A group of technical colleges teaches robot programming with ROS. It needs a small indoor car with four mecanum wheels, a lidar, a depth camera and a 7-inch touch display, so that students can map a room and drive in any direction. The colleges run the cars and pay for repairs. Worn wheels must therefore come off with hand tools, and ordinary handling by students must not break anything.

The cars run on hard, level classroom floors at 5 to 30 °C. They cross door ramps and loose cables and sometimes hit walls. Backing into a wall must not switch a car off.

The colleges have standardised on these units:

- Lidar: M2.5 holes in two rows 70 mm apart, 56 and 40 mm wide.
- Computer: 100 × 80 mm, holes 86 × 58 mm, 10 W, with wireless.
- Display: M3 holes 158 × 119 mm.
- Chargers: 12.6 V, 2 A, with a 5.5 × 2.5 mm plug.

| Need | Target or limit |
|---|---|
| Volume | 1,200 a year |
| Size | at most 360 long, 300 wide, 280 mm high |
| Mass | aim 3.3 kg, limit 4.2 kg |
| Speed | 0.8 m/s |
| Ramp | 1 in 12 |
| Ground clearance | at least 25 mm |
| Running time | 3 h at an average of 30 W |
| Travel measurement | 1 mm steps or finer |
| Free lidar view | at least 330° |
| Camera tilt | at least 15° up and down, set by hand, holds while driving |
| Hand loads | 100 N down on the display, 100 N rearward on the camera, 50 N on the switch |
| Jammed wheel | full motor torque without damage |
| Wheel change | 10 minutes, hand tools |
| Cost to build | at most €650 |

## Design

**What the classroom asks**

I size everything at the 4.2 kg limit, which is 41 N. That is 10.3 N a wheel. A 100 N push on a rear corner of the screen brings one rear wheel to between 100 and 110 N; I take 110 N. The ramp takes 41/12 = 3.4 N. I allow 5% of the weight, 2.1 N, for rolling.

**Wheels, drives and clearance**

1. **97 mm wheels.** Each has nine free rollers at 45°, 19 mm across, with their axes 39 mm from the axle. An 80 mm wheel would leave only 24 mm under the motor bracket; this one leaves 32.5 mm. The barrel-shaped treads carry the wheel over about 37 of every 40 degrees. In between it rides on the rounded tread ends, where it drops by about 0.2 mm.

2. **One gearmotor at each wheel.** A wheel must turn at 0.8/(π × 0.097) = 2.6 turns a second, or 158 rpm. On the ramp it needs 5.5 × 0.0485/4 = 0.067 N m. A 12 V, 1:30 gearmotor is rated at 0.1 N m. Its encoder gives 360 lines a wheel turn, or 305/360 = 0.85 mm a line.

3. **The wheel hangs on the motor shaft.** Separate wheel bearings with a belt would spare the gearbox but add four shafts, eight bearings and four belts, which works against the cost aim. The wheel's middle is 28 mm beyond the gearbox boss. As a roller passes, its contact with the floor wanders up to 12 mm further out. With a push on the screen's corner, the 6 mm shaft then sees up to 110 × 40/21.2 = 208 MPa. How fast its bush wears isn't shown: the motor's maker must state the radial load it bears, and if that is too low, the wheel needs a bearing of its own.

4. **Gearbox above the shaft.** The shaft is 7 mm off the gearbox's centre. With the gearbox turned down, it would hang 23 mm above the floor and miss the limit.

5. **Torque path.** An aluminium coupling joins the D-shaft to a 12 mm hexagon in both hub halves. At the 0.98 N m stall torque the hexagon presses on the ABS with about 7 MPa, and each of the four motor screws takes 980/(4 × 15.5) = 16 N. The driver limits each motor to 1.8 A, or 0.64 N m.

**A floor that carries everything**

6. **One flat 4 mm plate of 6061-T6.** Drives, boards and roof pillars screw to it, and the battery is strapped to it. Take the car's weight and the 100 N hand together in mid-span: 141 × 200/4 = 7,050 N mm. At the narrowest section about 75 mm of metal is left, so the stress is 7,050/200 = 35 MPa. As a plain strip it sags 0.9 mm; 3 mm plate would sag 2.0 mm. Windows save mass and let cooling air out. Two horns at the front meet a wall before the wheels do.

**A body without large tools**

7. **Folded sheet, not a moulded shell.** If a hood-sized mould costs €15,000, it adds €12.50 a car in the first year. Laser-cut 5052 needs no such tool. The hood is 1.5 mm sheet with five bends, and the side panels are flat. The decks are 3 mm acrylic, which needs no coating.

8. **Acrylic rear wall.** A metal wall would screen the wireless aerials, so they stick to the inside of this one. The switch sits on a bracket 7.5 mm behind the wall's outer face, and its rocker stands out by about 5 mm. A flat wall can't reach it.

**Seeing past the mast**

9. **Lidar in front, camera above it.** The lidar needs a clear plane 17 mm above the deck. Two posts would make two blind sectors, so I use one column, 15 mm across and 71 mm behind the lidar. It hides about 13°. The foot and its ribs stay below the scan plane.

10. **Printed resin mast.** The slot, cable channel and hollow head would need a mould with several slides. With 100 N on the camera, the column sees 6,950 N mm just above its skirt, over about 280 mm³: 25 MPa. Two screws reach pillars on the floor plate, and two hold nuts captive in the foot.

11. **Friction tilt, no motor.** Disc springs press with 420 N on two rings of 4.5 mm mean radius. At a friction of 0.25 that holds 2 × 0.25 × 420 × 4.5 = 945 N mm. The camera's weight needs 0.12 × 9.81 × 30 = 35 N mm. A detent would hold harder but allow only fixed angles. Stops limit the tilt to 20° each way.

**Power, heat and cables**

12. **Battery of 11.1 V and 10 Ah.** It holds 111 Wh, so 111/30 = 3.7 h. It is strapped to the floor plate under the lidar and charges in place.

13. **Cooling.** A 30 mm fan blows along the computer's fins. At half its free flow of 7 m³/h, 10 W warms the air by about 9 K.

14. **Leads.** Motor leads rise through two grommets with 17 mm bores, which pass their 14 mm plugs, and are tied down beside them. The supply plugs on the driver board are of different families, so none fits another's socket. The camera's lead runs in the mast.

**How each family is made**

- Floor plate, panels, rear wall, decks, brackets, hood and the tilt's stainless pressure plates: laser-cut, folded where needed; aluminium is powder coated. Inside bend radius equals the thickness.
- Hub halves, wheel caps, roller cores, tilt block: injection moulded, with draft on hub, cap and block. The 36 rollers a car make 43,200 a year and justify tools.
- Treads: TPE moulded over the cores.
- Couplings: turned, hexagon milled, threads tapped.
- Mast: printed and painted.
- Driver board: four-layer FR4.
- Bought: gearmotors, lidar, camera, display, computer, battery, fan, switch, sockets, pillars, pins and screws.

**Assembly and repair**

1. Screw the drives under the floor plate; fit grommets, ties, pillars and wall brackets.
2. Mount driver board, battery and computer, then side panels, switch bracket and rear wall.
3. Join hood, lidar deck, mast and lidar aside, and lower them onto the pillars.
4. Plug in the lidar, camera and USB hub leads through the open display bay; fit display and rear deck.
5. Fit couplings and wheels, then the camera.

To change a wheel, undo one M4 screw, lift off the cap and pull the hub from its hexagon. Three more screws open the hub for a new roller. The battery has no hatch: display and top must come off first.

**Check against the brief**

- Volume: to be confirmed with the suppliers.
- Size: met, 320 × 270 × 250 mm of the 360 × 300 × 280 mm allowed; about 258 mm high with the camera tilted fully up.
- Mass: the 3.3 kg aim is missed. I estimate 3.7 kg, inside the limit; to be weighed. A battery a quarter smaller would save only 0.14 kg and run 0.75 × 3.7 = 2.8 h, so I ask the colleges: is 3.7 kg acceptable?
- Speed: to be tested under load.
- Ramp: met on motor torque, 0.067 of 0.1 N m; grip to be tested.
- Ground clearance: met, 32.5 mm against 25 mm.
- Running time: met by calculation for a new battery, 3.7 h at 30 W. The 3 h take 90 of its 111 Wh, so it falls short once 19% of its capacity is lost and must then be replaced.
- Travel steps: met, 0.85 mm where 1 mm is allowed; roller slip comes on top.
- Lidar view: met, about 347° of the 330° needed.
- Camera tilt: met, 20° each way for 15° asked. Hitting a wall at full speed still turns it by about 0.5 × 0.12 × 0.8²/0.95 = 0.04 rad, or 2°.
- 100 N on the display: to be tested.
- 100 N on the camera: to be tested. With a sharp front corner on the hood's flank bend I estimate a peak near 200 MPa there, about the alloy's yield, which leaves no margin. The bend's front edge therefore runs out in a 2 mm radius at both ends. I haven't worked out how much this takes off the peak. This remains the weakest spot, and before release the hood must hold this push. The peak with the radii has to be calculated first; if it stays near yield, the hood needs thicker sheet.
- 50 N on the switch: to be tested. A 30 mm strip of its bracket would see 67 MPa.
- Jammed wheel: to be tested. The set screw on the shaft's flat carries this torque alone, and its hold is still to be worked out.
- Wheel change: to be timed.
- Backing into a wall: met for a flat wall; the rocker stays more than 2 mm inside.
- Damage from hitting walls: not shown. At 0.8 m/s the car brings 0.5 × 4.2 × 0.8² = 1.3 J, and in reverse the screw heads on the acrylic wall strike first. If it cracks in a trial, the floor plate must reach further back.
- Standard units: met; hole patterns and charging socket are as given.
- Temperature: processor to be tested in a 30 °C room, and running time in one of 5 °C.
- Cost: not costed; parts and labour have yet to be added up against the €650.

The car has no suspension, so a wheel can lose contact on an uneven floor, a door ramp's edge or a loose cable. That stays open: if the car strays when it crosses them, one axle must be made to pivot.

design.py (build123d, millimetres) builds the pieces and their assembly, and ends with product, the parts list, where each made piece names the folder of its shop programs. Its other words: bodies: what moves as one, the first standing still; joins: how the copies of a body hold; joints: a tree, each at 0 in the pose drawn; holds_by: the pair that keeps a setting, or hand, or load; stops: copies that meet at the end of a range; couples: gears, screws, belts and cables; rolls: how it runs on the floor; cables: drawn only; order: each copy with the way it comes from, and how far; show: about six seconds of the product at work; along: threaded on before the wire is fixed; in_place: wound, tied or threaded where it sits; yearly: how many are made in a year; spec: the ratings, loads, sizes and flows of such a product; turn: leaves its place by turning; drives: what moves each axis. Part 1 of 3:

FILE: design.py
"""ROS mecanum wheel lidar car. The nose points to -y; +x is the robot's left."""

from collections import namedtuple
from math import acos, cos, degrees, hypot, radians, sin, tan

from build123d import *


LENGTH, WIDTH, HEIGHT = 320, 270, 250
WHEELBASE = 200
TAIL_Y = 152
BUTTON_D, BUTTON_H = 5.7, 1.65  # ISO 7380 heads; those on the rear wall are the robot's rearmost points
BUMPER_Y = TAIL_Y + BUTTON_H - LENGTH

# Screws and clinch nuts
M25_HOLE, M3_HOLE, M4_HOLE, WALL_HOLE = 2.9, 3.4, 4.5, 3.8
CLINCH_HOLE, CLINCH_SHANK, CLINCH_D, CLINCH_H = 4.2, 0.9, 6.3, 1.5
M3_FLATS, M3_NUT_H = 5.5, 2.4
WASHER_D, WASHER_BORE, WASHER_T = 8, 4.3, 0.5  # ISO 7092
DISC_D, DISC_BORE, DISC_T, DISC_FREE, DISC_FITTED = 8, 4.2, 0.4, 0.6, 0.45  # DIN 2093 A8, 210 N each as fitted

# Wheel: z is the axle, z = 0 the middle plane
WHEEL_D, WHEEL_HALF = 97, 21
AXLE_Z = WHEEL_D / 2
WHEEL_X = WIDTH / 2 - WHEEL_HALF
ROLLERS, ROLLER_ANGLE, ROLLER_D, ROLLER_L = 9, 45, 19, 43
ROLLER_RING = (WHEEL_D - ROLLER_D) / 2
ROLLER_FLANGE_D, ROLLER_FLANGE_T, ROLLER_EDGE, ROLLER_PLAY, THRUST_D, THRUST_H = 12, 1.6, 0.4, 0.35, 5.5, 0.4
TREAD_L, TREAD_END_D, TREAD_EDGE = ROLLER_L - 2 * (ROLLER_FLANGE_T + THRUST_H), 14.4, 0.8
CORE_D, CORE_BORE = 10, 3.25
PIN_D, PIN_L, PIN_GRIP, PIN_END_PLAY = 3, 50, 0.08, 0.3  # ISO 2338 pin
PIN_SEAT, PIN_FUNNEL, PIN_LEAD_IN = 0.5, 2, 0.9  # the seat ends so far under the pin's axis; depth and widening of the funnel below it
HUB_PARTING, HUB_WEB, HUB_BOSS_D, HUB_BOSS_H = 19.4, 2, 17.5, 6
HUB_OUTSIDE = [(27.5, 0), (27.8, 12), (29.3, 14.5), (29.5, 18.8), (36.5, HUB_PARTING), (36.3, WHEEL_HALF)]  # radius, z
HUB_INSIDE = [(27.3, WHEEL_HALF), (27.2, 15.8), (26, 15.8), (25.5, HUB_WEB)]
LUG_T, LUG_TIP, LUG_FOOT_Z = 4.4, 4.2, 11.5
LUG_PLAN = [(33.5, 6.5), (46.5, 19), (26, 26), (20, 12)]  # radial, tangential; the second corner is rounded
LUG_VALLEY, LUG_RIDGE = [(20, 24.5), (52, 8)], (25, 30)  # the fold between the lug's facets: radial, z; the far corner of the second facet
HUB_SCREWS, HUB_SCREW_RING, HUB_SCREW_ANGLE = 3, 17, 30
HUB_PILOT, HUB_SCREW_HOLE, HUB_POST_D, HUB_POST_H = 2.3, 3.2, 6, 8
PEG_D, PEG_H, PEG_RING, PEG_ANGLE, PEG_HOLE = 3, 2, 21, 50, 3.15
DRAFT = 1
CAP_D, CAP_RIM, CAP_Z, CAP_BOSS_D, CAP_FOOT_D, CAP_WELL_D, CAP_FLOOR = 54, 4, 16, 11.5, 14.4, 8.3, 3
WHEEL_SCREW_L, HUB_NIP = 10, 0.04  # the washer seats on the coupling's spigot, and nips cap and hub by no more than this
SPOKES, SPOKE_W, STEM_W, FORK_R, FORK_ANGLE, SPOKE_DROP = 5, 2.2, 3.2, 11.5, 19, 0.4
# Corner: side, end, hand of the rollers, angle of the first roller, angle of the first spoke
WHEELS = {"front right": (-1, -1, -1, 16, 15), "front left": (1, -1, 1, 5, 15), "rear right": (-1, 1, 1, 37, 70), "rear left": (1, 1, -1, 20, 15)}

# Gearmotor JGB37-520, 1:30: z = 0 is its face, the shaft is the z axis
MOTOR_X = 80
GEARBOX_D, GEARBOX_L, GEARBOX_OFF, GEARBOX_RING, GEARBOX_TAP = 37, 22, 7, 31, 4
CAN_D, CAN_L, BRUSH_CAP_L, ENCODER_GAP, MAGNET_D, MAGNET_L = 33, 20, 3, 2.5, 14, 4
BOSS_D, BOSS_H, SHAFT_D, SHAFT_FLAT, SHAFT_L, SHAFT_FLAT_L = 12, 6, 6, 5.5, 21, 13
ENCODER_PLUG, ENCODER_PLUG_OFF = (14, 4.5, 7), 12  # JST PH, six poles
MOTOR_SCREWS = [(GEARBOX_RING / 2 * cos(radians(a)), GEARBOX_OFF + GEARBOX_RING / 2 * sin(radians(a))) for a in (30, 150, 210, 330)]

# Coupling: z = 0 is its motor end
COUPLING_D, COUPLING_HEX, COUPLING_HEX_L, COUPLING_EDGE, HEX_LEAD_IN = 14.5, 12, 11.5, 0.5, 1.8
COUPLING_START = BOSS_H + 1
COUPLING_BODY = WHEEL_X - HUB_BOSS_H - MOTOR_X - COUPLING_START
COUPLING_L = COUPLING_BODY + HUB_BOSS_H + CAP_Z - HUB_NIP
COUPLING_NOSE_D, COUPLING_NOSE_L = 8.6, COUPLING_L - COUPLING_BODY - COUPLING_HEX_L
SPIGOT_D, SPIGOT_L, SPIGOT_EDGE, SPIGOT_HOLE = 6.2, CAP_FLOOR + 0.5, 0.2, 6.4  # passes through the cap's floor
COUPLING_BORE_L, COUPLING_TAP_L, M4_CORE, SET_SCREW_Z, SET_SCREW_L = 16, 11, 3.3, 7, 5
HEX_GRIP = 0.08  # the hub is a light press fit on the hexagon, so that it has no backlash

# Base plate
BASE_TOP, BASE_T = 84, 4
BASE_UNDER = BASE_TOP - BASE_T
BASE_CORNER = 5
BASE_HALF = [(37, -157), (71.5, BUMPER_Y - 0.9), (88, -150), (78.5, -127), (78.5, -67), (97, -44), (97, 44), (78.5, 67), (78.5, TAIL_Y)]
GROMMETS, GROMMET_HOLE, GROMMET_BORE, GROMMET_D, GROMMET_BARB, GROMMET_LIP = [(0, -80), (0, 90)], 22, 17, 26, 24, 2  # they pass the motor leads' plugs
MOTOR_LEAD_D, TIE_W, TIE_T, TIE_HEAD = 3.5, 2.5, 1, (5, 3.6, 4.7)
TIE_X, TIE_BRIDGE, TIE_SLOT = 25, 5, (18, 8)  # each lead is tied down on a bridge between two slots
TIES = [(side * TIE_X, GROMMETS[end > 0][1]) for side, end, *_ in WHEELS.values()]
BASE_WINDOWS, WINDOW_CORNER = [(0, -27, 100, 54), (0, 45, 84, 38), (0, -112, 50, 32), (0, 117, 62, 22)], 3  # x, y, length, width; the cooling air leaves by them

# Brackets
BRACKET_T, BRACKET_W, BRACKET_FOOT = 2, 46, 44
BRACKET_HOLES = [(x, y) for x in (43, 67) for y in (-16, 16)]  # x from the centreline, y from the axle
SEAM_Y, SEAM_GAP = 62, 0.6
WALL_BRACKET_W, WALL_BRACKET_H, WALL_BRACKET_FOOT = 28, 45, 18
WALL_SCREW_PITCH, WALL_SCREW_Z, WALL_FOOT_X = 16, (97, 122), 60

# Hood and panels
SHEET_T, BODY_HALF, SKIRT_GAP = 1.5, 73, 0.5
DECK_TOP, DECK_T = 152, 3
DECK_UNDER = DECK_TOP - DECK_T
NOSE_Y, NOSE_SLOPE = -86, 49
CHEEK_OFF, CHEEK_TURN, CHEEK_SLOPE = 77, 30, 75
FLANK_ROOT_Y, FLANK_DIP, PANEL_TOP, RELIEF, CHEEK_GAP = 12, (26, 137), 143, 2, 1.6  # the dip: y and z where the flank's top levels out under the display
HOOD_END_Y = 32  # the hood's top backs the acrylic deck as far as the mast's heel
NOSE_WINDOW, NOSE_WINDOW_Z, NOSE_HOLE_X, NOSE_HOLE_Z, SENSOR_HOLE = (10.5, 5.5), 102, 12.5, 107.5, 2.5
CHEEK_HOLES, CHEEK_HOLE_PITCH, CHEEK_NOTCH = (19.5, 19), (18, 22), (9, 3)  # middle of the group from the lower rear corner
FLANK_SLOT_Y, FLANK_SLOT_Z, FLANK_SLOT_W = -12, (88, 112), 3
PANEL_TAB_Z, PANEL_FOOT_Y, PANEL_FOOT_L, TAB_PLAY = (108, 129), 135, 14, 0.4

# Rear wall, of acrylic so that the aerials behind it have a window
REAR_HALF, REAR_T = 79, 3
REAR_Y = TAIL_Y - REAR_T
REAR_SCREWS = [(s * 49.5, 104) for s in (-1, 1)]  # x, z
SWITCH_BAY, GRILLE_SPOKE = (80, 26), 3

# Switch bracket, sunk in the rear wall so that backing into a wall doesn't switch off
SWITCH_WEB, SWITCH_EAR, SWITCH_FOOT, SWITCH_FOOT_SCREW, SWITCH_SCREW_X = (82, 28), 13, 15, 9, 21
SWITCH_X, SOCKET_X, USB_HUB_X, SWITCH_Y, SWITCH_Z = 27, 6, -22, TAIL_Y - 7.5, 99
USB_HUB, USB_HUB_EAR, USB_HUB_CUT, USB_HUB_SCREWS, USB_PITCH = (17, 17, 24), (37, 9, 5), (15, 16), 28, 8.5
SWITCH_CUT, SOCKET_HOLE, SOCKET_FLATS = (19.2, 13), 12.2, 11.2  # 21 x 15 rocker switch, M12 barrel socket

# Decks and pillars
DECK_HALF = [(40, -83), (78, -22), (78, 10), (86, 14), (86, 32.5)]
DECK_CORNER, REAR_DECK_HALF, REAR_DECK_Y = 2, 85, 139.5
PILLARS = [(s * x, y) for x, y in ((63.5, -5), (60.5, 145.5)) for s in (-1, 1)]
PILLAR_L, PILLAR_PASS = DECK_UNDER - BASE_TOP, 7.5
REAR_DECK_HOLES = [(70, 4), (45, 2.5)]  # x, diameter
CABLE_WAY, CABLE_NOTCH = 5.5, 12

# 7-inch display
DISPLAY_Y, DISPLAY_GLASS, DISPLAY_VIEW, DISPLAY_TOP = 86, (165, 106), (155, 87), 152.5
DISPLAY_HOLES = [(s * 79, DISPLAY_Y + t * 59.5) for s in (-1, 1) for t in (-1, 1)]
DISPLAY_EAR, DISPLAY_SPACER, PCB_T = 9, 3, 1.6
SPACER_D, SPACER_SHANK = 5.6, 1.5  # broaching spacers; the ears' holes are opened out for them
TRIM, TRIM_CROWN, TRIM_GRIP = (4, 6, 76), 1.6, 0.2  # rubber channel on which the display's board lies: width, height, length
DISPLAY_UNDER = DECK_UNDER - DISPLAY_SPACER - PCB_T
KEYS, KEY_PITCH = 5, 14.3
DISPLAY_PORTS, DISPLAY_PORT_Y, DISPLAY_PORT_Z = {"hdmi": -52, "touch": 44, "power": 57}, 72, 139

# Lidar: z = 0 is the deck, the head turns about z
LIDAR_Y, LIDAR_D, LIDAR_TOP, LIDAR_PLATE, LIDAR_DRUM_Z = -47, 70, 29, 5, 8
LIDAR_HALF = [(34, -33), (34, 25), (25, 46), (7, 61)]
LIDAR_HOLES = [(s * x, y) for x, y in ((28, -28), (20, 42)) for s in (-1, 1)]  # RPLIDAR A1 pattern
LIDAR_WELL_D, LIDAR_WELL_H, LIDAR_MOTOR_Y, LIDAR_MOTOR_D, LIDAR_MOTOR_L = 56, 13, 50, 22, 21
BELT_D, BELT_Z, HEAD_PULLEY_D, MOTOR_PULLEY_D = 1.5, 6.6, 66, 13
LIDAR_FACING, LIDAR_LENS_Z, LIDAR_LID_SCREWS, LIDAR_DIMPLE = 135, 17, (2, 124, 264), (20, 130)

# Mast: z = 0 is the deck, the column is the z axis
MAST_Y, MAST_FOOT_T = 24, 7.5
MAST_FOOT_HALF = [(7.5, -8.5), (26.5, -24), (35.5, -45.5), (35.5, -48), (42, -51), (60, -23), (57, -18), (30, -8), (9, 8)]
MAST_TOES, MAST_HEELS = ([(s * x, y) for s in (-1, 1)] for x, y in ((41, -42), (22, -6.5)))  # screws into captive nuts, and into two pillars
MAST_PILLARS = [(x, MAST_Y + y) for x, y in MAST_HEELS]
MAST_NUT_Z, MAST_NUT_PLAY, MAST_TOE_HOLE = 2.5, 0.2, 6.2
COLUMN_AF, COLUMN_TOP, SKIRT_D, SKIRT_TOP = 15, 29, 22, 16
GUSSET_TOE, GUSSET_T, GUSSET_TOP, GUSSET_KNEE = (55, -32), 4, 14.5, 30
HEAD_BOTTOM, HEAD_TOP, HEAD_LEAN = 39, 60.5, 3.5
HEAD_HALF = [(13, -30), (17, -24), (17, -1), (11, 6)]
HEAD_PAD, HEAD_EDGE = (36, 4, 13), 1.5
MAST_WALL, HEAD_ROOM = 2.5, (26, 12, 13)
CHANNEL_Y, CHANNEL_D, CHANNEL_SLIT = 5, 4.2, 3.1  # the camera's 3.5 mm lead is pressed in through the slit

# Camera tilt: the pivot is the x axis
PIVOT_Y, PIVOT_Z, BLOCK_SLOPE, TILT = 2.5, 202.5, 15, 20
SEAT_H, BLOCK_UNDER = 6.5, 7.7
BLOCK_W, BLOCK_H, BLOCK_L = 40, 11.5, 21
BLOCK_WALL, BLOCK_ROOM, BLOCK_PARTING, BLOCK_DRAFT = 2.2, 5.2, -2.1, 1.5
TONGUE_T, TONGUE_R, TONGUE_STEM, TONGUE_ROOM, PIVOT_HOLE = 8, 6, 11, 8.3, 4.2
FRICTION_RING, RING_H = (3.6, 5.4), 0.3  # inner and outer radius of the tongue's two raised faces
CHEEK_WALL, NUT_POCKET, PIVOT_HEAD_BORE, PIVOT_L = 2.5, (5.4, 7.3), 8.3, 20
SLOT_FLOOR, PLATE_T, PLATE_TOP, PLATE_PLAY, GROOVE_PLAY = 6.3, 1, 5.6, 0.15, 0.3  # the pressure plates stand in grooves of the mast's slot
DISC_PAIR = DISC_FITTED + DISC_T
PIVOT_HEAD_X, PIVOT_NUT_X = TONGUE_T / 2 + PLATE_T + 2 * DISC_PAIR, -TONGUE_T / 2 - PLATE_T - CHEEK_WALL
UPRIGHT_W, UPRIGHT_T, CAMERA_SCREW_X = 32, 3.5, 11

# Depth camera
CAMERA_W, CAMERA_H, CAMERA_DEPTH, CAMERA_FRONT = 167, 25, 24, -28.5
CAMERA_Z, CAMERA_BACK = HEIGHT - CAMERA_H / 2, CAMERA_FRONT + CAMERA_DEPTH
WINDOW_W, WINDOW_H, WINDOW_X, WINDOW_T = 76, 21, 43.5, 1
LENS_X, LENS_D, CAMERA_PORT_X = (-60, -24, 60), 14.5, 28

# Battery of twelve 18650 cells
BATTERY, BATTERY_Y = (111, 68, 38), -27
STRAP_X, STRAP_W, STRAP_T, STRAP_SLOT, CELL_R = 32, 16, 1.2, 4, 9

# Driver board
BOARD, BOARD_Y, BOARD_POST, BOARD_CORNER, BOARD_HOLE = (124, 52), 39, 8, 2, 3.2
BOARD_HOLES = [(s * 48, t * 22) for s in (-1, 1) for t in (-1, 1)]
BOARD_Z = BASE_TOP + BOARD_POST
BOARD_NOTCHES = [(x, y - BOARD_Y) for x, y in MAST_PILLARS]
BOARD_PLUGS = {"front right": (-34, -22), "front left": (34, -22), "rear right": (-34, 22), "rear left": (34, 22), "battery": (57, -17), "switch": (56, -4),
               "charger": (57, 18.5), "computer": (-7, -21), "display": (11, -21.5), "serial": (-18, 22)}
BOARD_PLUG_H, POWER_PLUG_H = 9, 11
POLE_PITCH = {"battery": 5, "switch": 3.96, "charger": 5.5}  # XT30, JST VH, Molex Mini-Fit

# Computer of the Jetson Nano kind
COMPUTER, COMPUTER_Y, COMPUTER_POST = (100, 80), 93, 25
COMPUTER_HOLES = [(s * 43, y) for s in (-1, 1) for y in (-22, 36)]  # 86 x 58
COMPUTER_Z = BASE_TOP + COMPUTER_POST
PORT_Y = COMPUTER_Y - COMPUTER[1] / 2 - 1
PORTS = {"power": (-41, 7.6), "hdmi": (-24, 5.8), "lidar": (-4, 5.6), "hub": (-4, 14.1), "touch": (14, 5.6), "camera": (14, 14.1)}  # x, height over the board's underside
SINK, SINK_Y, SINK_Z, SINK_FINS = (59, 39, 17), 13, 8, 12
USB_A, HDMI, USB_C, BARREL = (12, 4.5, 9), (14, 4.5, 8), (8.3, 2.5, 6.5), (5.5, 9)  # plug shells: width, height, length
PLUG_GRIP, PLUG_PINCH = 16, 0.03
AERIAL, AERIAL_X = (22, 8, 0.3), 36  # on the rear wall, 10 from any metal
FAN_HEADER, FAN_HEADER_AT = (3, 10, 7), (40, 18)

# 30 mm fan on the rear wall, which blows along the heat sink's fins; z = 0 is its outlet
FAN, FAN_T, FAN_PITCH, FAN_HOLE, FAN_BORE, FAN_HUB, FAN_STRUT, FAN_BLADES, FAN_Z = 30, 10, 24, 3.2, 27.6, 16, 1.8, 7, 128.5
FAN_SCREWS = [(s * FAN_PITCH / 2, FAN_Z + t * FAN_PITCH / 2) for s in (-1, 1) for t in (-1, 1)]  # x, z

UP = (Align.CENTER, Align.CENTER, Align.MIN)
DOWN = (Align.CENTER, Align.CENTER, Align.MAX)


def both_sides(half):
    """A whole outline from the points of its +x half."""
    return [*half, *[(-x, y) for x, y in reversed(half)]]


def polar(radius, angle):
    return radius * cos(radians(angle)), radius * sin(radians(angle))


def outline(points, radius=0, plane=Plane.XY):
    """A face through the points, with rounded corners."""
    if sum(a[0] * b[1] - b[0] * a[1] for a, b in zip(points, [*points[1:], points[0]])) < 0:
        points = points[::-1]
    with BuildSketch(plane) as face:
        Polygon(*points, align=None)
        if radius:
            fillet(face.vertices(), radius)
    return face.sketch


def turned(points):
    """The section of a round piece, from (radius, z) points."""
    return outline(points, plane=Plane.XZ)


# ---------------------------------------------------------------- folded sheet
# A flap folds up from a flat base. at: a point on the line where the bend starts; heading: the way in which the flap leaves
# the base; span: the bend's ends along that line; face: the flap's outline, with v = 0 at the bend's end. Inside radius = thickness.
Flap = namedtuple("Flap", "at heading angle span face")


def setback(angle, t):
    """From the sharp outside corner to either end of the bend."""
    return 2 * t * tan(radians(angle / 2))


def bend_plane(at, heading):
    return Plane((*at, 0), x_dir=(*polar(1, heading - 90), 0), z_dir=(0, 0, 1))


def flap_plane(at, heading, angle, t):
    """The flap's outer face."""
    return Plane(bend_plane(at, heading).location * Pos(0, 0, 2 * t) * Rot(angle, 0, 0) * Pos(0, 0, -2 * t))


def folded(base, flaps, t):
    with BuildPart() as sheet:
        extrude(base, t, dir=(0, 0, 1))
        for flap in flaps:
            start, (u0, u1) = bend_plane(flap.at, flap.heading), flap.span
            section = outline([(u0, 0), (u1, 0), (u1, t), (u0, t)], plane=Plane(start.origin, start.x_dir, -start.y_dir))
            revolve(section, Axis(start.origin + Vector(0, 0, 2 * t), start.x_dir), flap.angle)
            plane = flap_plane(flap.at, flap.heading, flap.angle, t)
            extrude(plane * flap.face, t, dir=plane.z_dir)
    return sheet.part


def lidar_keyhole():
    """Room for the lidar's housing and motor under the deck."""
    with BuildSketch() as hole:
        with Locations((0, LIDAR_Y)):
            Circle(LIDAR_WELL_D / 2 + 1)
            with Locations((0, LIDAR_MOTOR_Y / 2)):
                SlotCenterToCenter(LIDAR_MOTOR_Y, LIDAR_MOTOR_D + 2, rotation=90)
    return hole.sketch


def top_holes(lidar_hole, pillar_hole):
    """What the deck and the hood beneath it have in common"""
    with BuildSketch() as holes:
        add(lidar_keyhole())
        with Locations(*[(x, LIDAR_Y + y) for x, y in LIDAR_HOLES]):
            Circle(lidar_hole / 2)
        with Locations(*[(x, MAST_Y + y) for x, y in MAST_TOES]):
            Circle(M3_HOLE / 2)
        with Locations(*PILLARS[:2], *MAST_PILLARS):
            Circle(pillar_hole / 2)
    return holes.sketch


def cheek_x(y, off):
    """x of the line that runs parallel to the cheek, off from the origin."""
    return (off + y * sin(radians(CHEEK_TURN))) / cos(radians(CHEEK_TURN))


def cheek_y(x, off):
    return (x * cos(radians(CHEEK_TURN)) - off) / sin(radians(CHEEK_TURN))


def hood_seams(depth):
    """Where nose meets cheek and cheek meets flank, so far under the deck."""
    nose_y, off = NOSE_Y - depth / tan(radians(NOSE_SLOPE)), CHEEK_OFF + depth / tan(radians(CHEEK_SLOPE))
    return (cheek_x(nose_y, off), nose_y, depth), (BODY_HALF, cheek_y(BODY_HALF, off), depth)


def hood_blank():
    """The hood lies on its back: z = 0 is the face under the deck."""
    t, hem = SHEET_T, DECK_UNDER - BASE_TOP - SKIRT_GAP
    nose_y, off, flank_x = NOSE_Y + setback(NOSE_SLOPE, t), CHEEK_OFF - setback(CHEEK_SLOPE, t), BODY_HALF - setback(90, t)
    corners = [(cheek_x(nose_y, off), nose_y), (flank_x, cheek_y(flank_x, off)), (flank_x, HOOD_END_Y)]
    with BuildSketch() as top:
        add(outline(both_sides(corners)))
        add(top_holes(CLINCH_HOLE, PILLAR_PASS), mode=Mode.SUBTRACT)
        with Locations(*both_sides(corners[1:2])):  # rounds the root of the flank's bend at its front end, where a push on the camera strains it most
            Circle(RELIEF, mode=Mode.SUBTRACT)
        with Locations((0, HOOD_END_Y)):  # wider than the deck's notch, so that the camera's lead meets no metal edge
            SlotOverall(CABLE_NOTCH + 2, CABLE_WAY + 3, rotation=90, mode=Mode.SUBTRACT)
    (front_top, rear_top), (front_hem, rear_hem) = hood_seams(2 * t + RELIEF), hood_seams(hem)

    def on(plane, point, shift=0):
        u, v, _ = plane.to_local_coords(Vector(point))
        return u + shift, v

    plane = flap_plane((0, nose_y), -90, NOSE_SLOPE, t)
    root = corners[0][0] - RELIEF
    down = lambda z: (DECK_UNDER - z) / sin(radians(NOSE_SLOPE)) - setback(NOSE_SLOPE, t)
    with BuildSketch() as nose:
        add(outline(both_sides([(-root, 0), on(plane, front_top), on(plane, hood_seams(hem - 1)[0])])))
        with Locations((0, down(NOSE_WINDOW_Z))):
            Rectangle(*NOSE_WINDOW, mode=Mode.SUBTRACT)
        with Locations(*[(s * NOSE_HOLE_X, down(NOSE_HOLE_Z)) for s in (-1, 1)]):
            Circle(SENSOR_HOLE / 2, mode=Mode.SUBTRACT)

    plane = flap_plane(corners[0], -CHEEK_TURN, CHEEK_SLOPE, t)
    cheek_span = on(plane, (*corners[1], 0), RELIEF)[0], -RELIEF
    heel = on(plane, rear_hem, SEAM_GAP)
    with BuildSketch() as cheek:
        add(outline([(cheek_span[0], 0), (cheek_span[1], 0), on(plane, front_top, -2 * CHEEK_GAP), on(plane, front_hem, -2 * CHEEK_GAP), heel, on(plane, rear_top, SEAM_GAP)]))
        with Locations((heel[0] + CHEEK_HOLES[0], heel[1] - CHEEK_HOLES[1])), GridLocations(*CHEEK_HOLE_PITCH, 2, 2):
            Circle(SENSOR_HOLE / 2 + 0.25, mode=Mode.SUBTRACT)
        screw = BRACKET_HOLES[0]
        with Locations((on(plane, (screw[0], screw[1] - WHEELBASE / 2, hem))[0], heel[1])):  # clears a bracket screw
            RectangleRounded(CHEEK_NOTCH[0], 2 * CHEEK_NOTCH[1], 2, mode=Mode.SUBTRACT)

    plane = flap_plane((flank_x, 0), 0, 90, t)
    flank_span, end_y = (-FLANK_ROOT_Y, -corners[1][1] - RELIEF), SEAM_Y - SEAM_GAP / 2
    flank_at = lambda y, z: on(plane, (BODY_HALF, y, DECK_UNDER - z))
    with BuildSketch() as flank:
        add(outline([(flank_span[0], 0), (flank_span[1], 0), on(plane, rear_top, -SEAM_GAP), on(plane, rear_hem, -SEAM_GAP),
                     flank_at(end_y, DECK_UNDER - hem), flank_at(end_y, FLANK_DIP[1]), flank_at(*FLANK_DIP), flank_at(FLANK_ROOT_Y, DECK_UNDER - 2 * t - RELIEF / 2)]))
        with Locations(*[flank_at(SEAM_Y - WALL_SCREW_PITCH / 2, z) for z in WALL_SCREW_Z]):
            Circle(WALL_HOLE / 2, mode=Mode.SUBTRACT)
        with Locations(flank_at(FLANK_SLOT_Y, sum(FLANK_SLOT_Z) / 2)):
            SlotOverall(FLANK_SLOT_Z[1] - FLANK_SLOT_Z[0], FLANK_SLOT_W, rotation=90, mode=Mode.SUBTRACT)
        with Locations((flank_span[1] + RELIEF, 0)):  # the same radius at the lower end of the bend's front edge
            Circle(RELIEF, mode=Mode.SUBTRACT)

    def opposite(flap):
        return Flap((-flap.at[0], flap.at[1]), 180 - flap.heading, flap.angle, (-flap.span[1], -flap.span[0]), flap.face.mirror(Plane.YZ))

    right_cheek, right_flank = Flap(corners[0], -CHEEK_TURN, CHEEK_SLOPE, cheek_span, cheek.sketch), Flap((flank_x, 0), 0, 90, flank_span, flank.sketch)
    flaps = [Flap((0, nose_y), -90, NOSE_SLOPE, (-root, root), nose.sketch), right_cheek, opposite(right_cheek), right_flank, opposite(right_flank)]
    return top.sketch, flaps, t


def make_hood():
    return folded(*hood_blank())


def motor_bracket_blank():
    """The foot lies on z = 0 and reaches to -x; the web's outer face is x = 0."""
    t, back = BRACKET_T, setback(90, BRACKET_T)
    with BuildSketch() as foot:
        add(outline([(-BRACKET_FOOT - t, -BRACKET_W / 2), (-back, -BRACKET_W / 2), (-back, BRACKET_W / 2), (-BRACKET_FOOT - t, BRACKET_W / 2)]))
        fillet(foot.vertices().group_by(Axis.X)[0], 3)
        with Locations(*[(x - MOTOR_X - t, y) for x, y in BRACKET_HOLES]):
            Circle(CLINCH_HOLE / 2, mode=Mode.SUBTRACT)
    axle = BASE_UNDER - AXLE_Z - back
    with BuildSketch() as web:
        Rectangle(BRACKET_W, axle - GEARBOX_OFF + BRACKET_W / 2, align=(Align.CENTER, Align.MIN))
        fillet(web.vertices().group_by(Axis.Y)[-1], BRACKET_W / 2 - 3)
        with Locations((0, axle)):
            Circle(BOSS_D / 2 + 0.2, mode=Mode.SUBTRACT)
        with Locations(*[(x, axle - y) for x, y in MOTOR_SCREWS]):
            Circle(M3_HOLE / 2, mode=Mode.SUBTRACT)
    return foot.sketch, [Flap((-back, 0), 0, 90, (-BRACKET_W / 2, BRACKET_W / 2), web.sketch)], t


def make_motor_bracket():
    return folded(*motor_bracket_blank())


def wall_bracket_blank():
    """Ties the hood's flank and the side panel to the base plate"""
    t, back, half = BRACKET_T, setback(90, BRACKET_T), WALL_BRACKET_W / 2
    with BuildSketch() as foot:
        add(outline([(-WALL_BRACKET_FOOT, -half), (-back, -half), (-back, half), (-WALL_BRACKET_FOOT, half)]))
        fillet(foot.vertices().group_by(Axis.X)[0], 2)
        with Locations((WALL_FOOT_X - BODY_HALF + SHEET_T, 0)), GridLocations(0, WALL_SCREW_PITCH, 1, 2):
            Circle(CLINCH_HOLE / 2, mode=Mode.SUBTRACT)
    with BuildSketch() as web:
        Rectangle(WALL_BRACKET_W, WALL_BRACKET_H - back, align=(Align.CENTER, Align.MIN))
        fillet(web.vertices().group_by(Axis.Y)[-1], 2)
        with Locations(*[(0, z - BASE_TOP - back) for z in WALL_SCREW_Z]), GridLocations(WALL_SCREW_PITCH, 0, 2, 1):
            Circle(CLINCH_HOLE / 2, mode=Mode.SUBTRACT)
    return foot.sketch, [Flap((-back, 0), 0, 90, (-half, half), web.sketch)], t


def make_wall_bracket():
    return folded(*wall_bracket_blank())


def switch_bracket_blank():
    """Its web carries switch, charging socket and USB hub, and its two ears the rear wall, whose inner face is y = 0"""
    t, back, half, face = SHEET_T, setback(90, SHEET_T), SWITCH_WEB[0] / 2, SWITCH_Y - REAR_Y
    ear_x, ear_z = REAR_SCREWS[1]
    inner, outer, waist = ear_x - SWITCH_EAR / 2, ear_x + SWITCH_EAR / 2, SWITCH_BAY[0] / 2 - 3
    with BuildSketch() as foot:
        add(outline(both_sides([(waist, face - SWITCH_FOOT), (waist, -SWITCH_FOOT), (outer, -SWITCH_FOOT), (outer, -back), (inner, -back),
                                (inner, face - back - RELIEF), (half, face - back - RELIEF), (half, face - back)])))
        fillet(foot.vertices().filter_by(lambda v: v.Y < 0.1 - SWITCH_FOOT), 2)
        with Locations(*[(x, y - REAR_Y) for x, y in REAR_FEET]):
            Circle(CLINCH_HOLE / 2, mode=Mode.SUBTRACT)
    with BuildSketch() as socket:
        Circle(SOCKET_HOLE / 2)
        Rectangle(SOCKET_HOLE, SOCKET_FLATS, mode=Mode.INTERSECT)
    with BuildSketch() as web:
        Rectangle(SWITCH_WEB[0], SWITCH_WEB[1] - back, align=(Align.CENTER, Align.MIN))
        fillet(web.vertices().group_by(Axis.Y)[-1], 2)
        level = SWITCH_Z - BASE_TOP - back
        with Locations((SWITCH_X, level)):
            Rectangle(*SWITCH_CUT, mode=Mode.SUBTRACT)
        with Locations((SOCKET_X, level)):
            add(socket.sketch, mode=Mode.SUBTRACT)
        with Locations((USB_HUB_X, level)):
            RectangleRounded(*USB_HUB_CUT, 0.5, mode=Mode.SUBTRACT)
            with GridLocations(USB_HUB_SCREWS, 0, 2, 1):
                Circle(M3_HOLE / 2, mode=Mode.SUBTRACT)
    with BuildSketch() as ear:
        Rectangle(SWITCH_EAR, ear_z - BASE_TOP - back + SWITCH_EAR / 2, align=(Align.CENTER, Align.MIN))
        fillet(ear.vertices().group_by(Axis.Y)[-1], 2)
        with Locations((0, ear_z - BASE_TOP - back)):
            Circle(CLINCH_HOLE / 2, mode=Mode.SUBTRACT)
    ears = [Flap((x, -back), 90, 90, (-SWITCH_EAR / 2, SWITCH_EAR / 2), ear.sketch) for x, _ in REAR_SCREWS]
    return foot.sketch, [*ears, Flap((0, face - back), 90, 90, (-half, half), web.sketch)], t


def make_switch_bracket():
    return folded(*switch_bracket_blank())


# ---------------------------------------------------------------- flat pieces
def make_rear_wall():
    """The inner face lies on z = 0; y is the height over the base plate"""
    low, high = PANEL_TAB_Z[0] - BASE_TOP - TAB_PLAY, PANEL_TAB_Z[1] - BASE_TOP + TAB_PLAY
    waist, shoulder, top, bay = BODY_HALF - SHEET_T - TAB_PLAY, PANEL_TOP - BASE_TOP, DECK_UNDER - BASE_TOP - SKIRT_GAP, SWITCH_BAY[0] / 2
    half = [(bay, SWITCH_BAY[1]), (bay, 0), (REAR_HALF - 0.5, 0), (REAR_HALF - 0.5, low - 5), (BODY_HALF + 1, low), (waist, low), (waist, high), (BODY_HALF + 3, high),
            (REAR_HALF, high + 3), (REAR_HALF, shoulder), (waist, shoulder), (waist, top)]
    with BuildSketch() as grille:
        Circle(FAN_BORE / 2)
        Circle(FAN_HUB / 2, mode=Mode.SUBTRACT)
        with PolarLocations(0, 2, 45, 180):
            Rectangle(FAN, GRILLE_SPOKE, mode=Mode.SUBTRACT)
        with GridLocations(FAN_PITCH, FAN_PITCH, 2, 2):
            Circle(M3_HOLE / 2 + REAR_T + 0.5, mode=Mode.SUBTRACT)
        fillet(grille.vertices(), 1)
    with BuildPart() as wall:
        with BuildSketch():
            add(outline(both_sides(half), 1))
            with Locations((0, FAN_Z - BASE_TOP)):
                add(grille.sketch, mode=Mode.SUBTRACT)
            with Locations(*[(x, z - BASE_TOP) for x, z in REAR_SCREWS + FAN_SCREWS]):
                Circle(M3_HOLE / 2, mode=Mode.SUBTRACT)
        extrude(amount=REAR_T)
    return wall.part


def make_side_panel():
    """x runs to the rear from the seam, y up from the base plate."""
    end, top = REAR_Y - TAB_PLAY - SEAM_Y, PANEL_TOP - BASE_TOP
    low, high = (z - BASE_TOP for z in PANEL_TAB_Z)
    foot0, foot1 = (PANEL_FOOT_Y - SEAM_Y + s * PANEL_FOOT_L / 2 for s in (-1, 1))
    with BuildPart() as panel:
        with BuildSketch():
            add(outline([(SEAM_GAP / 2, 0), (foot0, 0), (foot0, 0.5 - BASE_T), (foot1, 0.5 - BASE_T), (foot1, 0), (end, 0), (end, low),
                         (TAIL_Y - SEAM_Y, low), (TAIL_Y - SEAM_Y, high), (end, high), (end, top), (SEAM_GAP / 2, top)]))
            with Locations(*[(WALL_SCREW_PITCH / 2, z - BASE_TOP) for z in WALL_SCREW_Z]):
                Circle(WALL_HOLE / 2, mode=Mode.SUBTRACT)
        extrude(amount=SHEET_T)
    return panel.part


BRACKET_SCREWS = [(side * x, end * WHEELBASE / 2 + y) for side, end, *_ in WHEELS.values() for x, y in BRACKET_HOLES]
WALL_FEET = [(s * WALL_FOOT_X, SEAM_Y + t * WALL_SCREW_PITCH / 2) for s in (-1, 1) for t in (-1, 1)]
REAR_FEET = [(s * x, y - SWITCH_FOOT_SCREW) for x, y in ((REAR_SCREWS[1][0], REAR_Y), (SWITCH_SCREW_X, SWITCH_Y)) for s in (-1, 1)]
BOARD_POSTS = [(x, BOARD_Y + y) for x, y in BOARD_HOLES]
COMPUTER_POSTS = [(x, COMPUTER_Y + y) for x, y in COMPUTER_HOLES]


def make_base_plate():
    with BuildPart() as plate:
        with BuildSketch():
            add(outline(both_sides(BASE_HALF), BASE_CORNER))
            with Locations(*BRACKET_SCREWS, *PILLARS, *MAST_PILLARS, *WALL_FEET, *REAR_FEET, *BOARD_POSTS):
                Circle(M3_HOLE / 2, mode=Mode.SUBTRACT)
            with Locations(*COMPUTER_POSTS):
                Circle(M25_HOLE / 2, mode=Mode.SUBTRACT)
            with Locations(*GROMMETS):
                Circle(GROMMET_HOLE / 2, mode=Mode.SUBTRACT)
            for x, y, length, width in BASE_WINDOWS:
                with Locations((x, y)):
                    RectangleRounded(length, width, WINDOW_CORNER, mode=Mode.SUBTRACT)
            with Locations(*TIES), GridLocations(0, TIE_BRIDGE + TIE_SLOT[1], 1, 2):
                RectangleRounded(*TIE_SLOT, WINDOW_CORNER, mode=Mode.SUBTRACT)
            with Locations((0, BATTERY_Y)), GridLocations(2 * STRAP_X, BATTERY[1] + STRAP_SLOT, 2, 2):  # battery straps
                RectangleRounded(STRAP_W + 3, STRAP_SLOT, 1, mode=Mode.SUBTRACT)
            with Locations((0, BATTERY_Y)), GridLocations(BATTERY[0] + STRAP_SLOT, 0, 2, 1):
                RectangleRounded(STRAP_SLOT, STRAP_W + 3, 1, mode=Mode.SUBTRACT)
            with Locations(*[(s * (BODY_HALF - STRAP_SLOT / 2 + TAB_PLAY), PANEL_FOOT_Y) for s in (-1, 1)]):  # side panels' tabs
                Rectangle(STRAP_SLOT, PANEL_FOOT_L + 2 * TAB_PLAY, mode=Mode.SUBTRACT)
        extrude(amount=BASE_T)
    return plate.part


def make_lidar_deck():
    with BuildPart() as deck:
        with BuildSketch():
            add(outline(both_sides(DECK_HALF), DECK_CORNER))
            add(top_holes(M25_HOLE, M3_HOLE), mode=Mode.SUBTRACT)
            with Locations(*DISPLAY_HOLES[::2]):
                Circle(M3_HOLE / 2, mode=Mode.SUBTRACT)
            with Locations((0, DECK_HALF[-1][1])):  # the camera's lead
                SlotOverall(CABLE_NOTCH, CABLE_WAY, rotation=90, mode=Mode.SUBTRACT)
        extrude(amount=DECK_T)
    return deck.part


def make_rear_deck():
    with BuildPart() as deck:
        with BuildSketch():
            add(outline(both_sides([(REAR_DECK_HALF, REAR_DECK_Y), (REAR_DECK_HALF, TAIL_Y)]), DECK_CORNER))
            with Locations(*PILLARS[2:], *DISPLAY_HOLES[1::2]):
                Circle(M3_HOLE / 2, mode=Mode.SUBTRACT)
            for x, d in REAR_DECK_HOLES:
                with Locations((-x, PILLARS[-1][1]), (x, PILLARS[-1][1])):
                    Circle(d / 2, mode=Mode.SUBTRACT)
        extrude(amount=DECK_T)
    return deck.part


# ---------------------------------------------------------------- wheel
def roller_place(k, hand):
    """Roller k of a wheel; its own z is its axis."""
    return Rot(0, 0, k * 360 / ROLLERS) * Pos(ROLLER_RING, 0, 0) * Rot(-hand * ROLLER_ANGLE, 0, 0)


def drafted(d, h, z=0, sign=1):
    """A round boss (sign 1) or cored hole (sign -1) that rises by h from z."""
    return turned([(0, z), (d / 2, z), (d / 2 - sign * abs(h) * tan(radians(DRAFT)), z + h), (0, z + h)])


def lug_fold(depth=0):
    """The room over a lug's two facets; the first stands square to the roller. Sunk by LUG_T along the roller, it gives their underside."""
    c = cos(radians(ROLLER_ANGLE))
    level = (ROLLER_L / 2 + ROLLER_PLAY + LUG_T) / c
    (x0, top), (x1, bottom) = LUG_VALLEY
    corners = [(x0, level - top, top), (x1, level - top, top), (x1, level - bottom, bottom), (x1, LUG_RIDGE[1], top), (*LUG_RIDGE, top)]
    with BuildPart() as fold:
        ConvexPolyhedron([(x, y - depth * c, z - depth * c) for x, y, z in corners])
    return fold.part


def pin_pocket():
    """A funnel along the axle leads a pin's end into a seat that grips it, so that the rollers stand in one half while the other closes"""
    r, end, start, knee = PIN_D / 2, PIN_L / 2 + PIN_END_PLAY, ROLLER_L / 2 - PIN_D, -PIN_SEAT - PIN_FUNNEL
    c, slope, mouth = cos(radians(ROLLER_ANGLE)), tan(radians(DRAFT)), LUG_FOOT_Z - 2

    def corners(half_width, across):
        """At both ends of the pocket, so far from the pin's axis toward the hub's face."""
        return [(half_width, (along - across) * c, (along + across) * c) for along in (start, end)]

    def dropped(points, lean):
        return [(half_width + lean * (z - mouth), y + lean * (z - mouth), mouth) for half_width, y, z in points]

    roof, throat, lip = corners(r - PIN_GRIP / 2, r), corners(r - PIN_GRIP / 2, -PIN_SEAT), corners(r + PIN_LEAD_IN, knee)
    with BuildPart() as pocket:
        for points in (roof + throat + dropped([roof[0], throat[1]], 0), throat + lip + dropped(lip, slope)):
            ConvexPolyhedron([(ROLLER_RING + s * half_width, y, z) for half_width, y, z in points for s in (-1, 1)])
    return pocket.part


def make_hub_right():
    """Half of a right-handed hub. Two halves, back to back on z = 0, trap the nine pins."""
    fold, underside, pocket = lug_fold(), lug_fold(LUG_T), pin_pocket()
    with BuildPart() as above:
        add(underside)
        with Locations((0, 0, HUB_PARTING)):
            Cylinder(WHEEL_D / 2, WHEEL_HALF, align=UP)
    with BuildPart() as lug:
        with BuildSketch(Plane.XY.offset(LUG_FOOT_Z)) as plan:
            add(outline(LUG_PLAN))
            fillet(plan.vertices().sort_by(Axis.X)[-1], LUG_TIP)
        extrude(amount=WHEEL_HALF - LUG_FOOT_Z, taper=DRAFT)
        add(above.part, mode=Mode.INTERSECT)
    with BuildPart() as post:
        revolve(drafted(HUB_POST_D, HUB_POST_H), Axis.Z)
    with BuildPart() as peg:
        revolve(drafted(PEG_D, -PEG_H), Axis.Z)
    with BuildPart() as hub:
        revolve(turned([(0, 0), *HUB_OUTSIDE, (0, WHEEL_HALF)]), Axis.Z)
        with PolarLocations(0, ROLLERS):
            add(lug.part)
            add(fold, mode=Mode.SUBTRACT)
            add(pocket, mode=Mode.SUBTRACT)
        with BuildSketch(Plane.XZ) as bowl:
            add(outline([(0, WHEEL_HALF), *HUB_INSIDE, (0, HUB_WEB)]))
            fillet(bowl.vertices().group_by(Axis.Y)[0].sort_by(Axis.X)[-1], HUB_WEB / 2)
        revolve(axis=Axis.Z, mode=Mode.SUBTRACT)
        revolve(drafted(HUB_BOSS_D, HUB_BOSS_H), Axis.Z)
        with PolarLocations(HUB_SCREW_RING, HUB_SCREWS, -HUB_SCREW_ANGLE):
            add(post.part)
            Cone(HUB_PILOT / 2 - 0.08, HUB_PILOT / 2 + 0.08, HUB_POST_H, align=UP, mode=Mode.SUBTRACT)
        with PolarLocations(HUB_SCREW_RING, HUB_SCREWS, HUB_SCREW_ANGLE):
            Cylinder(HUB_SCREW_HOLE / 2, HUB_WEB, align=UP, mode=Mode.SUBTRACT)
        with PolarLocations(PEG_RING, HUB_SCREWS, PEG_ANGLE):
            add(peg.part)
        with PolarLocations(PEG_RING, HUB_SCREWS, -PEG_ANGLE):
            Cylinder(PEG_HOLE / 2, HUB_WEB, align=UP, mode=Mode.SUBTRACT)
        with BuildSketch(Plane.XY.offset(HUB_BOSS_H / 2), mode=Mode.PRIVATE) as hexagon:  # 12 mm wheel hexagon: a straight seat, and a drafted mouth
            RegularPolygon((COUPLING_HEX - HEX_GRIP) / 2, 6, major_radius=False)
        extrude(hexagon.sketch, -HUB_BOSS_H / 2, mode=Mode.SUBTRACT)
        extrude(hexagon.sketch, HUB_BOSS_H / 2, taper=-DRAFT / 2 - 0.1, mode=Mode.SUBTRACT)
    return hub.part


def make_hub_left():
    right = make_hub_right()
    with BuildPart() as hub:
        add(right)
        mirror(about=Plane.XZ, mode=Mode.REPLACE)
    return hub.part


def make_wheel_cap():
    """The spoked centre, at its height in the wheel."""
    lean, top = (WHEEL_HALF - CAP_Z) * tan(radians(2 * DRAFT)), WHEEL_HALF - SPOKE_DROP
    rim = CAP_D / 2 - CAP_RIM

    def bar(start, end, width):
        way = Vector(*end) - Vector(*start)
        plane = Plane(start, x_dir=(-way.Y, way.X, 0), z_dir=way)
        with BuildPart() as spoke:
            extrude(outline(both_sides([(width / 2 + lean, CAP_Z), (width / 2, top)]), plane=plane), way.length, dir=way)
        return spoke.part

    fork = [bar((CAP_WELL_D / 2 + 1, 0), (FORK_R + 1, 0), STEM_W), *[bar((FORK_R, s * 0.4), polar(rim + 1.5, s * FORK_ANGLE), SPOKE_W) for s in (-1, 1)]]
    with BuildPart() as cap:
        revolve(turned([(rim - lean, CAP_Z), (CAP_D / 2, CAP_Z), (CAP_D / 2 - lean, top), (CAP_D / 2 - lean - SPOKE_DROP, WHEEL_HALF), (rim + SPOKE_DROP, WHEEL_HALF), (rim, top)]), Axis.Z)
        with PolarLocations(0, SPOKES):
            add(fork)
        revolve(turned([(CAP_BOSS_D / 2 - 1, HUB_BOSS_H), (CAP_FOOT_D / 2, HUB_BOSS_H), (CAP_FOOT_D / 2 + lean, CAP_Z), (CAP_BOSS_D / 2, WHEEL_HALF),
                        (CAP_WELL_D / 2 + lean, WHEEL_HALF), (CAP_WELL_D / 2, CAP_Z), (SPIGOT_HOLE / 2, CAP_Z), (SPIGOT_HOLE / 2, CAP_Z - CAP_FLOOR), (CAP_BOSS_D / 2 - 1 - lean, CAP_Z - CAP_FLOOR)]), Axis.Z)
    return cap.part


def make_roller_core():
    """It runs in silicone grease on its pin, and bears on the lugs with its two thrust bosses only."""
    end, neck = ROLLER_L / 2, TREAD_L / 2
    flange = end - THRUST_H
    half = [(CORE_D / 2, neck), (ROLLER_FLANGE_D / 2, neck), (ROLLER_FLANGE_D / 2, flange - ROLLER_EDGE), (ROLLER_FLANGE_D / 2 - ROLLER_EDGE, flange), (THRUST_D / 2 + THRUST_H, flange), (THRUST_D / 2, end),
            (CORE_BORE / 2 + 0.2, end), (CORE_BORE / 2, end - 0.2)]
    with BuildPart() as core:
        revolve(turned([*half, *[(r, -z) for r, z in reversed(half)]]), Axis.Z)
    return core.part


def make_roller_tread():
    """The barrel follows the wheel's round envelope within 0.2."""
    end = TREAD_L / 2
    with BuildPart() as tread:
        with BuildSketch(Plane.XZ) as section:
            with BuildLine():
                ThreePointArc((TREAD_END_D / 2, -end), (ROLLER_D / 2, 0), (TREAD_END_D / 2, end))
                Polyline((TREAD_END_D / 2, end), (CORE_D / 2, end), (CORE_D / 2, -end), (TREAD_END_D / 2, -end))
            make_face()
            fillet(section.vertices().group_by(Axis.X)[-1], TREAD_EDGE)
        revolve(axis=Axis.Z)
    return tread.part


def make_coupling():
    """Joins the 6 mm D shaft to the wheel's 12 mm hexagon. The wheel screw's washer seats on its spigot, so that the screw's force stays in metal."""
    r, e, tap_end = COUPLING_D / 2, COUPLING_EDGE, COUPLING_L - COUPLING_TAP_L
    nose, hex_end, spigot, step = COUPLING_NOSE_D / 2, COUPLING_BODY + COUPLING_HEX_L, SPIGOT_D / 2, COUPLING_L - SPIGOT_L
    point = (SHAFT_D - M4_CORE) / 2 / tan(radians(59))
    with BuildPart() as coupling:
        revolve(turned([(SHAFT_D / 2 + e, 0), (r - e, 0), (r, e), (r, hex_end - HEX_LEAD_IN), (r - HEX_LEAD_IN, hex_end), (nose, hex_end), (nose, step - e), (nose - e, step), (spigot, step),
                        (spigot, COUPLING_L - SPIGOT_EDGE), (spigot - SPIGOT_EDGE, COUPLING_L), (2 + SPIGOT_EDGE, COUPLING_L), (2, COUPLING_L - SPIGOT_EDGE), (2, tap_end),
                        (M4_CORE / 2, tap_end), (M4_CORE / 2, COUPLING_BORE_L + point), (SHAFT_D / 2, COUPLING_BORE_L), (SHAFT_D / 2, e)]), Axis.Z)
        with BuildSketch(Plane.XY.offset(COUPLING_BODY)):
            Circle(COUPLING_D)
            RegularPolygon(COUPLING_HEX / 2, 6, major_radius=False, mode=Mode.SUBTRACT)
        extrude(amount=COUPLING_HEX_L, mode=Mode.SUBTRACT)
        with Locations(Location((0, 0, SET_SCREW_Z), (-90, 0, 0))):  # M4 set screw
            Cylinder(2, COUPLING_D, align=UP, mode=Mode.SUBTRACT)
    return coupling.part

# ---------------------------------------------------------------- mast and camera tilt
def make_mast():
    land = TONGUE_T / 2 - GROOVE_PLAY / 2
    pivot = Pos(0, PIVOT_Y - MAST_Y, PIVOT_Z - DECK_TOP)
    seat = pivot * Rot(BLOCK_SLOPE, 0, 0)
    flat = COLUMN_AF / 2 * tan(radians(22.5))
    column = both_sides([(flat, -COLUMN_AF / 2), (COLUMN_AF / 2, -flat), (COLUMN_AF / 2, flat), (flat, COLUMN_AF / 2)])
    head, crown = both_sides(HEAD_HALF), both_sides([(x, y - HEAD_LEAN * (y < HEAD_HALF[2][1])) for x, y in HEAD_HALF])
    reach, pad_y = hypot(*GUSSET_TOE), HEAD_HALF[2][1] - HEAD_PAD[1] / 2
    with BuildPart() as pad:
        with Locations((0, pad_y, HEAD_BOTTOM + 3)):
            Box(*HEAD_PAD, align=UP)
        chamfer(pad.edges().filter_by(Axis.Y), (HEAD_PAD[0] - 2 * HEAD_HALF[2][0]) / 2)
    with BuildSketch(Plane.YZ) as cradle:  # centres the tongue on the screw's way
        Circle(SLOT_FLOOR)
        add(outline(both_sides([(SLOT_FLOOR, 0), (TONGUE_ROOM, SEAT_H - 1), (TONGUE_ROOM, BLOCK_W)])))
    with BuildPart() as top:
        ConvexPolyhedron([(*p, z) for points, z in ((column, COLUMN_TOP), (head, HEAD_BOTTOM)) for p in points])
        ConvexPolyhedron([(*p, z) for points, z in ((head, HEAD_BOTTOM), (crown, HEAD_TOP)) for p in points])
        chamfer(top.edges().group_by(Axis.Z)[-1].filter_by(lambda e: e.center().Y > pad_y), HEAD_EDGE)
        add(pad.part)
        with Locations(seat * Pos(0, 0, SEAT_H), seat * Rot(TILT, 0, 0) * Pos(0, 0, BLOCK_UNDER)):  # the stops of the tilt
            Box(2 * BLOCK_W, 2 * BLOCK_W, BLOCK_W, align=UP, mode=Mode.SUBTRACT)
        extrude(seat * cradle.sketch, TONGUE_T / 2, both=True, mode=Mode.SUBTRACT)
        for start, width in ((-TONGUE_T / 2 - PLATE_T, PLATE_T + GROOVE_PLAY / 2), (land, PLATE_T + 1.5 * GROOVE_PLAY)):  # the pressure plates' grooves
            with Locations(seat * Pos(start, 0, -SLOT_FLOOR)):
                Box(width, 2 * TONGUE_ROOM, BLOCK_W, align=(Align.MIN, Align.CENTER, Align.MIN), mode=Mode.SUBTRACT)
        with Locations(seat * Pos(PIVOT_NUT_X - NUT_POCKET[0] / 2, 0, -4.3)):  # the M4 lock nut drops in here
            Box(*NUT_POCKET, BLOCK_W, align=UP, mode=Mode.SUBTRACT)
        with Locations(pivot * Rot(0, 90, 0)):
            Cylinder(PIVOT_HEAD_BORE / 2, BLOCK_W, align=UP, mode=Mode.SUBTRACT)  # guides the springs and carries the screw's head
            Cylinder(PIVOT_HOLE / 2, PIVOT_L - PIVOT_HEAD_X + 1, align=DOWN, mode=Mode.SUBTRACT)
    with BuildPart() as mast:
        revolve(turned([(0, MAST_FOOT_T), (SKIRT_D / 2, MAST_FOOT_T), (COLUMN_AF / 2 - 0.5, SKIRT_TOP), (0, SKIRT_TOP)]), Axis.Z)
        extrude(outline(both_sides(MAST_FOOT_HALF), 1), COLUMN_TOP, mode=Mode.INTERSECT)
        extrude(outline(both_sides(MAST_FOOT_HALF), 1), MAST_FOOT_T)
        extrude(outline(column), COLUMN_TOP)
        for side in (-1, 1):
            way = Vector(side * GUSSET_TOE[0], GUSSET_TOE[1])
            rib = [(0, MAST_FOOT_T), (reach, MAST_FOOT_T), (GUSSET_KNEE, GUSSET_TOP), (0, GUSSET_TOP)]
            extrude(outline(rib, plane=Plane((0, 0, 0), x_dir=way, z_dir=(way.Y, -way.X, 0))), GUSSET_T / 2, both=True)
        add(top.part)
        with BuildSketch(), Locations((0, CHANNEL_Y)):  # channel for the camera's lead
            Circle(CHANNEL_D / 2)
            Rectangle(CHANNEL_SLIT, COLUMN_AF, align=(Align.CENTER, Align.MIN))
        extrude(amount=HEAD_TOP, mode=Mode.SUBTRACT)
        with Locations((0, HEAD_HALF[2][1] - HEAD_ROOM[1] / 2 + MAST_WALL, HEAD_BOTTOM + MAST_WALL)):  # the head is hollow and drains into the channel
            Box(*HEAD_ROOM, align=UP, mode=Mode.SUBTRACT)
            Box(CHANNEL_SLIT, HEAD_ROOM[1], HEAD_ROOM[2], align=(Align.CENTER, Align.MIN, Align.MIN), mode=Mode.SUBTRACT)
        with Locations(*MAST_HEELS):
            Cylinder(M3_HOLE / 2, MAST_FOOT_T, align=UP, mode=Mode.SUBTRACT)
        with Locations(*MAST_TOES):
            Cylinder(M3_HOLE / 2, MAST_TOE_HOLE, align=UP, mode=Mode.SUBTRACT)
        with BuildSketch(Plane.XY.offset(MAST_NUT_Z)):  # the nuts slide in from the lidar's side
            with Locations(*MAST_TOES):
                RegularPolygon((M3_FLATS + MAST_NUT_PLAY) / 2, 6, major_radius=False)
            with Locations((0, MAST_TOES[1][1])):
                Rectangle(2 * MAST_TOES[1][0], M3_FLATS + MAST_NUT_PLAY)
        extrude(amount=M3_NUT_H + MAST_NUT_PLAY, mode=Mode.SUBTRACT)
    return mast.part


def camera_seat():
    """The face of the tilt block that takes the camera's back; its origin is level with the lenses."""
    return Plane(Rot(-BLOCK_SLOPE, 0, 0) * Plane((0, CAMERA_BACK - PIVOT_Y, CAMERA_Z - PIVOT_Z), x_dir=(-1, 0, 0), z_dir=(0, 1, 0)).location)


def block_hollow():
    """Cores the tilt block and its tongue out from the rear"""
    with BuildPart() as hollow:
        with BuildSketch(Plane.XZ.offset(-BLOCK_L / 2)), Locations((0, BLOCK_UNDER + BLOCK_H - BLOCK_WALL - BLOCK_ROOM / 2)):
            SlotOverall(BLOCK_W - 3 * BLOCK_WALL, BLOCK_ROOM)
        extrude(amount=BLOCK_L - BLOCK_WALL, taper=DRAFT)
        with BuildSketch(Plane.XZ.offset(-BLOCK_L / 2)), Locations((0, PIVOT_HOLE / 2 + BLOCK_WALL - 0.5)):
            RectangleRounded(TONGUE_T - 2 * BLOCK_WALL, BLOCK_H, 1, align=(Align.CENTER, Align.MIN))
        extrude(amount=(BLOCK_L + TONGUE_STEM) / 2 - BLOCK_WALL + 0.5, taper=DRAFT)
    return hollow.part


def make_tilt_block():
    """y runs along the block, the way in which its mould opens."""
    seat, hollow, drop = camera_seat(), block_hollow(), CAMERA_Z - PIVOT_Z - BLOCK_UNDER - BLOCK_H + 2.5
    with BuildPart() as tongue:
        with BuildSketch(Plane.YZ):
            Circle(TONGUE_R)
            Rectangle(TONGUE_STEM, BLOCK_UNDER + BLOCK_H / 2, align=(Align.CENTER, Align.MIN))
        extrude(amount=TONGUE_T / 2, both=True)
        flank, lean = TONGUE_T / 2 - RING_H, 2 * TONGUE_R * tan(radians(BLOCK_DRAFT))
        extrude(outline(both_sides([(flank - lean, -2 * TONGUE_R), (flank, 0), (flank - lean, 2 * TONGUE_R)])), 2 * BLOCK_H, both=True, mode=Mode.INTERSECT)
        inner, outer = FRICTION_RING  # the cone round each ring leads the tongue in between the pressure plates
        face = [(PIVOT_HOLE / 2, flank), (inner - RING_H, flank), (inner, TONGUE_T / 2), (outer, TONGUE_T / 2), (TONGUE_R, TONGUE_T / 2 - TONGUE_R + outer)]
        revolve(outline([*[(x, r) for r, x in face], *[(-x, r) for r, x in reversed(face)]]), Axis.X)
        with Locations(Rot(0, 90, 0)):
            Cylinder(PIVOT_HOLE / 2, TONGUE_T, mode=Mode.SUBTRACT)
    with BuildPart() as block:
        with BuildSketch(Plane.XZ.offset(-BLOCK_PARTING), mode=Mode.PRIVATE) as section, Locations((0, BLOCK_UNDER + BLOCK_H / 2)):
            SlotOverall(BLOCK_W, BLOCK_H)
        extrude(section.sketch, BLOCK_L / 2 + BLOCK_PARTING, taper=BLOCK_DRAFT)
        extrude(section.sketch, BLOCK_PARTING - BLOCK_L / 2, taper=BLOCK_DRAFT)
        fillet(block.edges().group_by(Axis.Y)[0], 0.8)
        with Locations(Rot(TILT, 0, 0) * Pos(0, 0, SEAT_H)):  # the stop for looking up
            Box(2 * BLOCK_W, 2 * BLOCK_W, BLOCK_W, align=DOWN, mode=Mode.SUBTRACT)
        add(tongue.part)
        extrude(outline(both_sides([(UPRIGHT_W / 2 - 3, -drop), (UPRIGHT_W / 2, -6), (UPRIGHT_W / 2, 6)]), 2, seat), UPRIGHT_T, taper=BLOCK_DRAFT)
        with BuildSketch(Plane.XZ.offset(-seat.origin.Y + 1)):  # the screws' holes are long, since they are cored along y
            with Locations(*[(x, seat.from_local_coords((0, 0, UPRIGHT_T / 2)).Z) for x in (-CAMERA_SCREW_X, CAMERA_SCREW_X)]):
                SlotOverall(M3_HOLE + UPRIGHT_T * sin(radians(BLOCK_SLOPE)), M3_HOLE, rotation=90)
        extrude(amount=-2 * UPRIGHT_T, taper=-BLOCK_DRAFT, mode=Mode.SUBTRACT)
        add(hollow, mode=Mode.SUBTRACT)
    return block.part


def make_pressure_plate():
    """One on each side of the tongue. It can't turn or topple in its groove, so that tilting doesn't undo the pivot screw"""
    with BuildPart() as plate:
        with BuildSketch():
            add(outline(both_sides([(TONGUE_ROOM - PLATE_PLAY, PLATE_PLAY - SLOT_FLOOR), (TONGUE_ROOM - PLATE_PLAY, PLATE_TOP)]), 1))
            Circle(M4_HOLE / 2, mode=Mode.SUBTRACT)
        extrude(amount=PLATE_T)
    return plate.part


def make_driver_board():
    with BuildPart() as board:
        with BuildSketch():
            RectangleRounded(*BOARD, BOARD_CORNER)
            with Locations(*BOARD_HOLES):
                Circle(BOARD_HOLE / 2, mode=Mode.SUBTRACT)
            with Locations(*BOARD_NOTCHES):
                Circle(PILLAR_PASS / 2, mode=Mode.SUBTRACT)
                Rectangle(PILLAR_PASS, PILLAR_PASS, align=(Align.CENTER, Align.MAX), mode=Mode.SUBTRACT)
        extrude(amount=PCB_T)
    return board.part
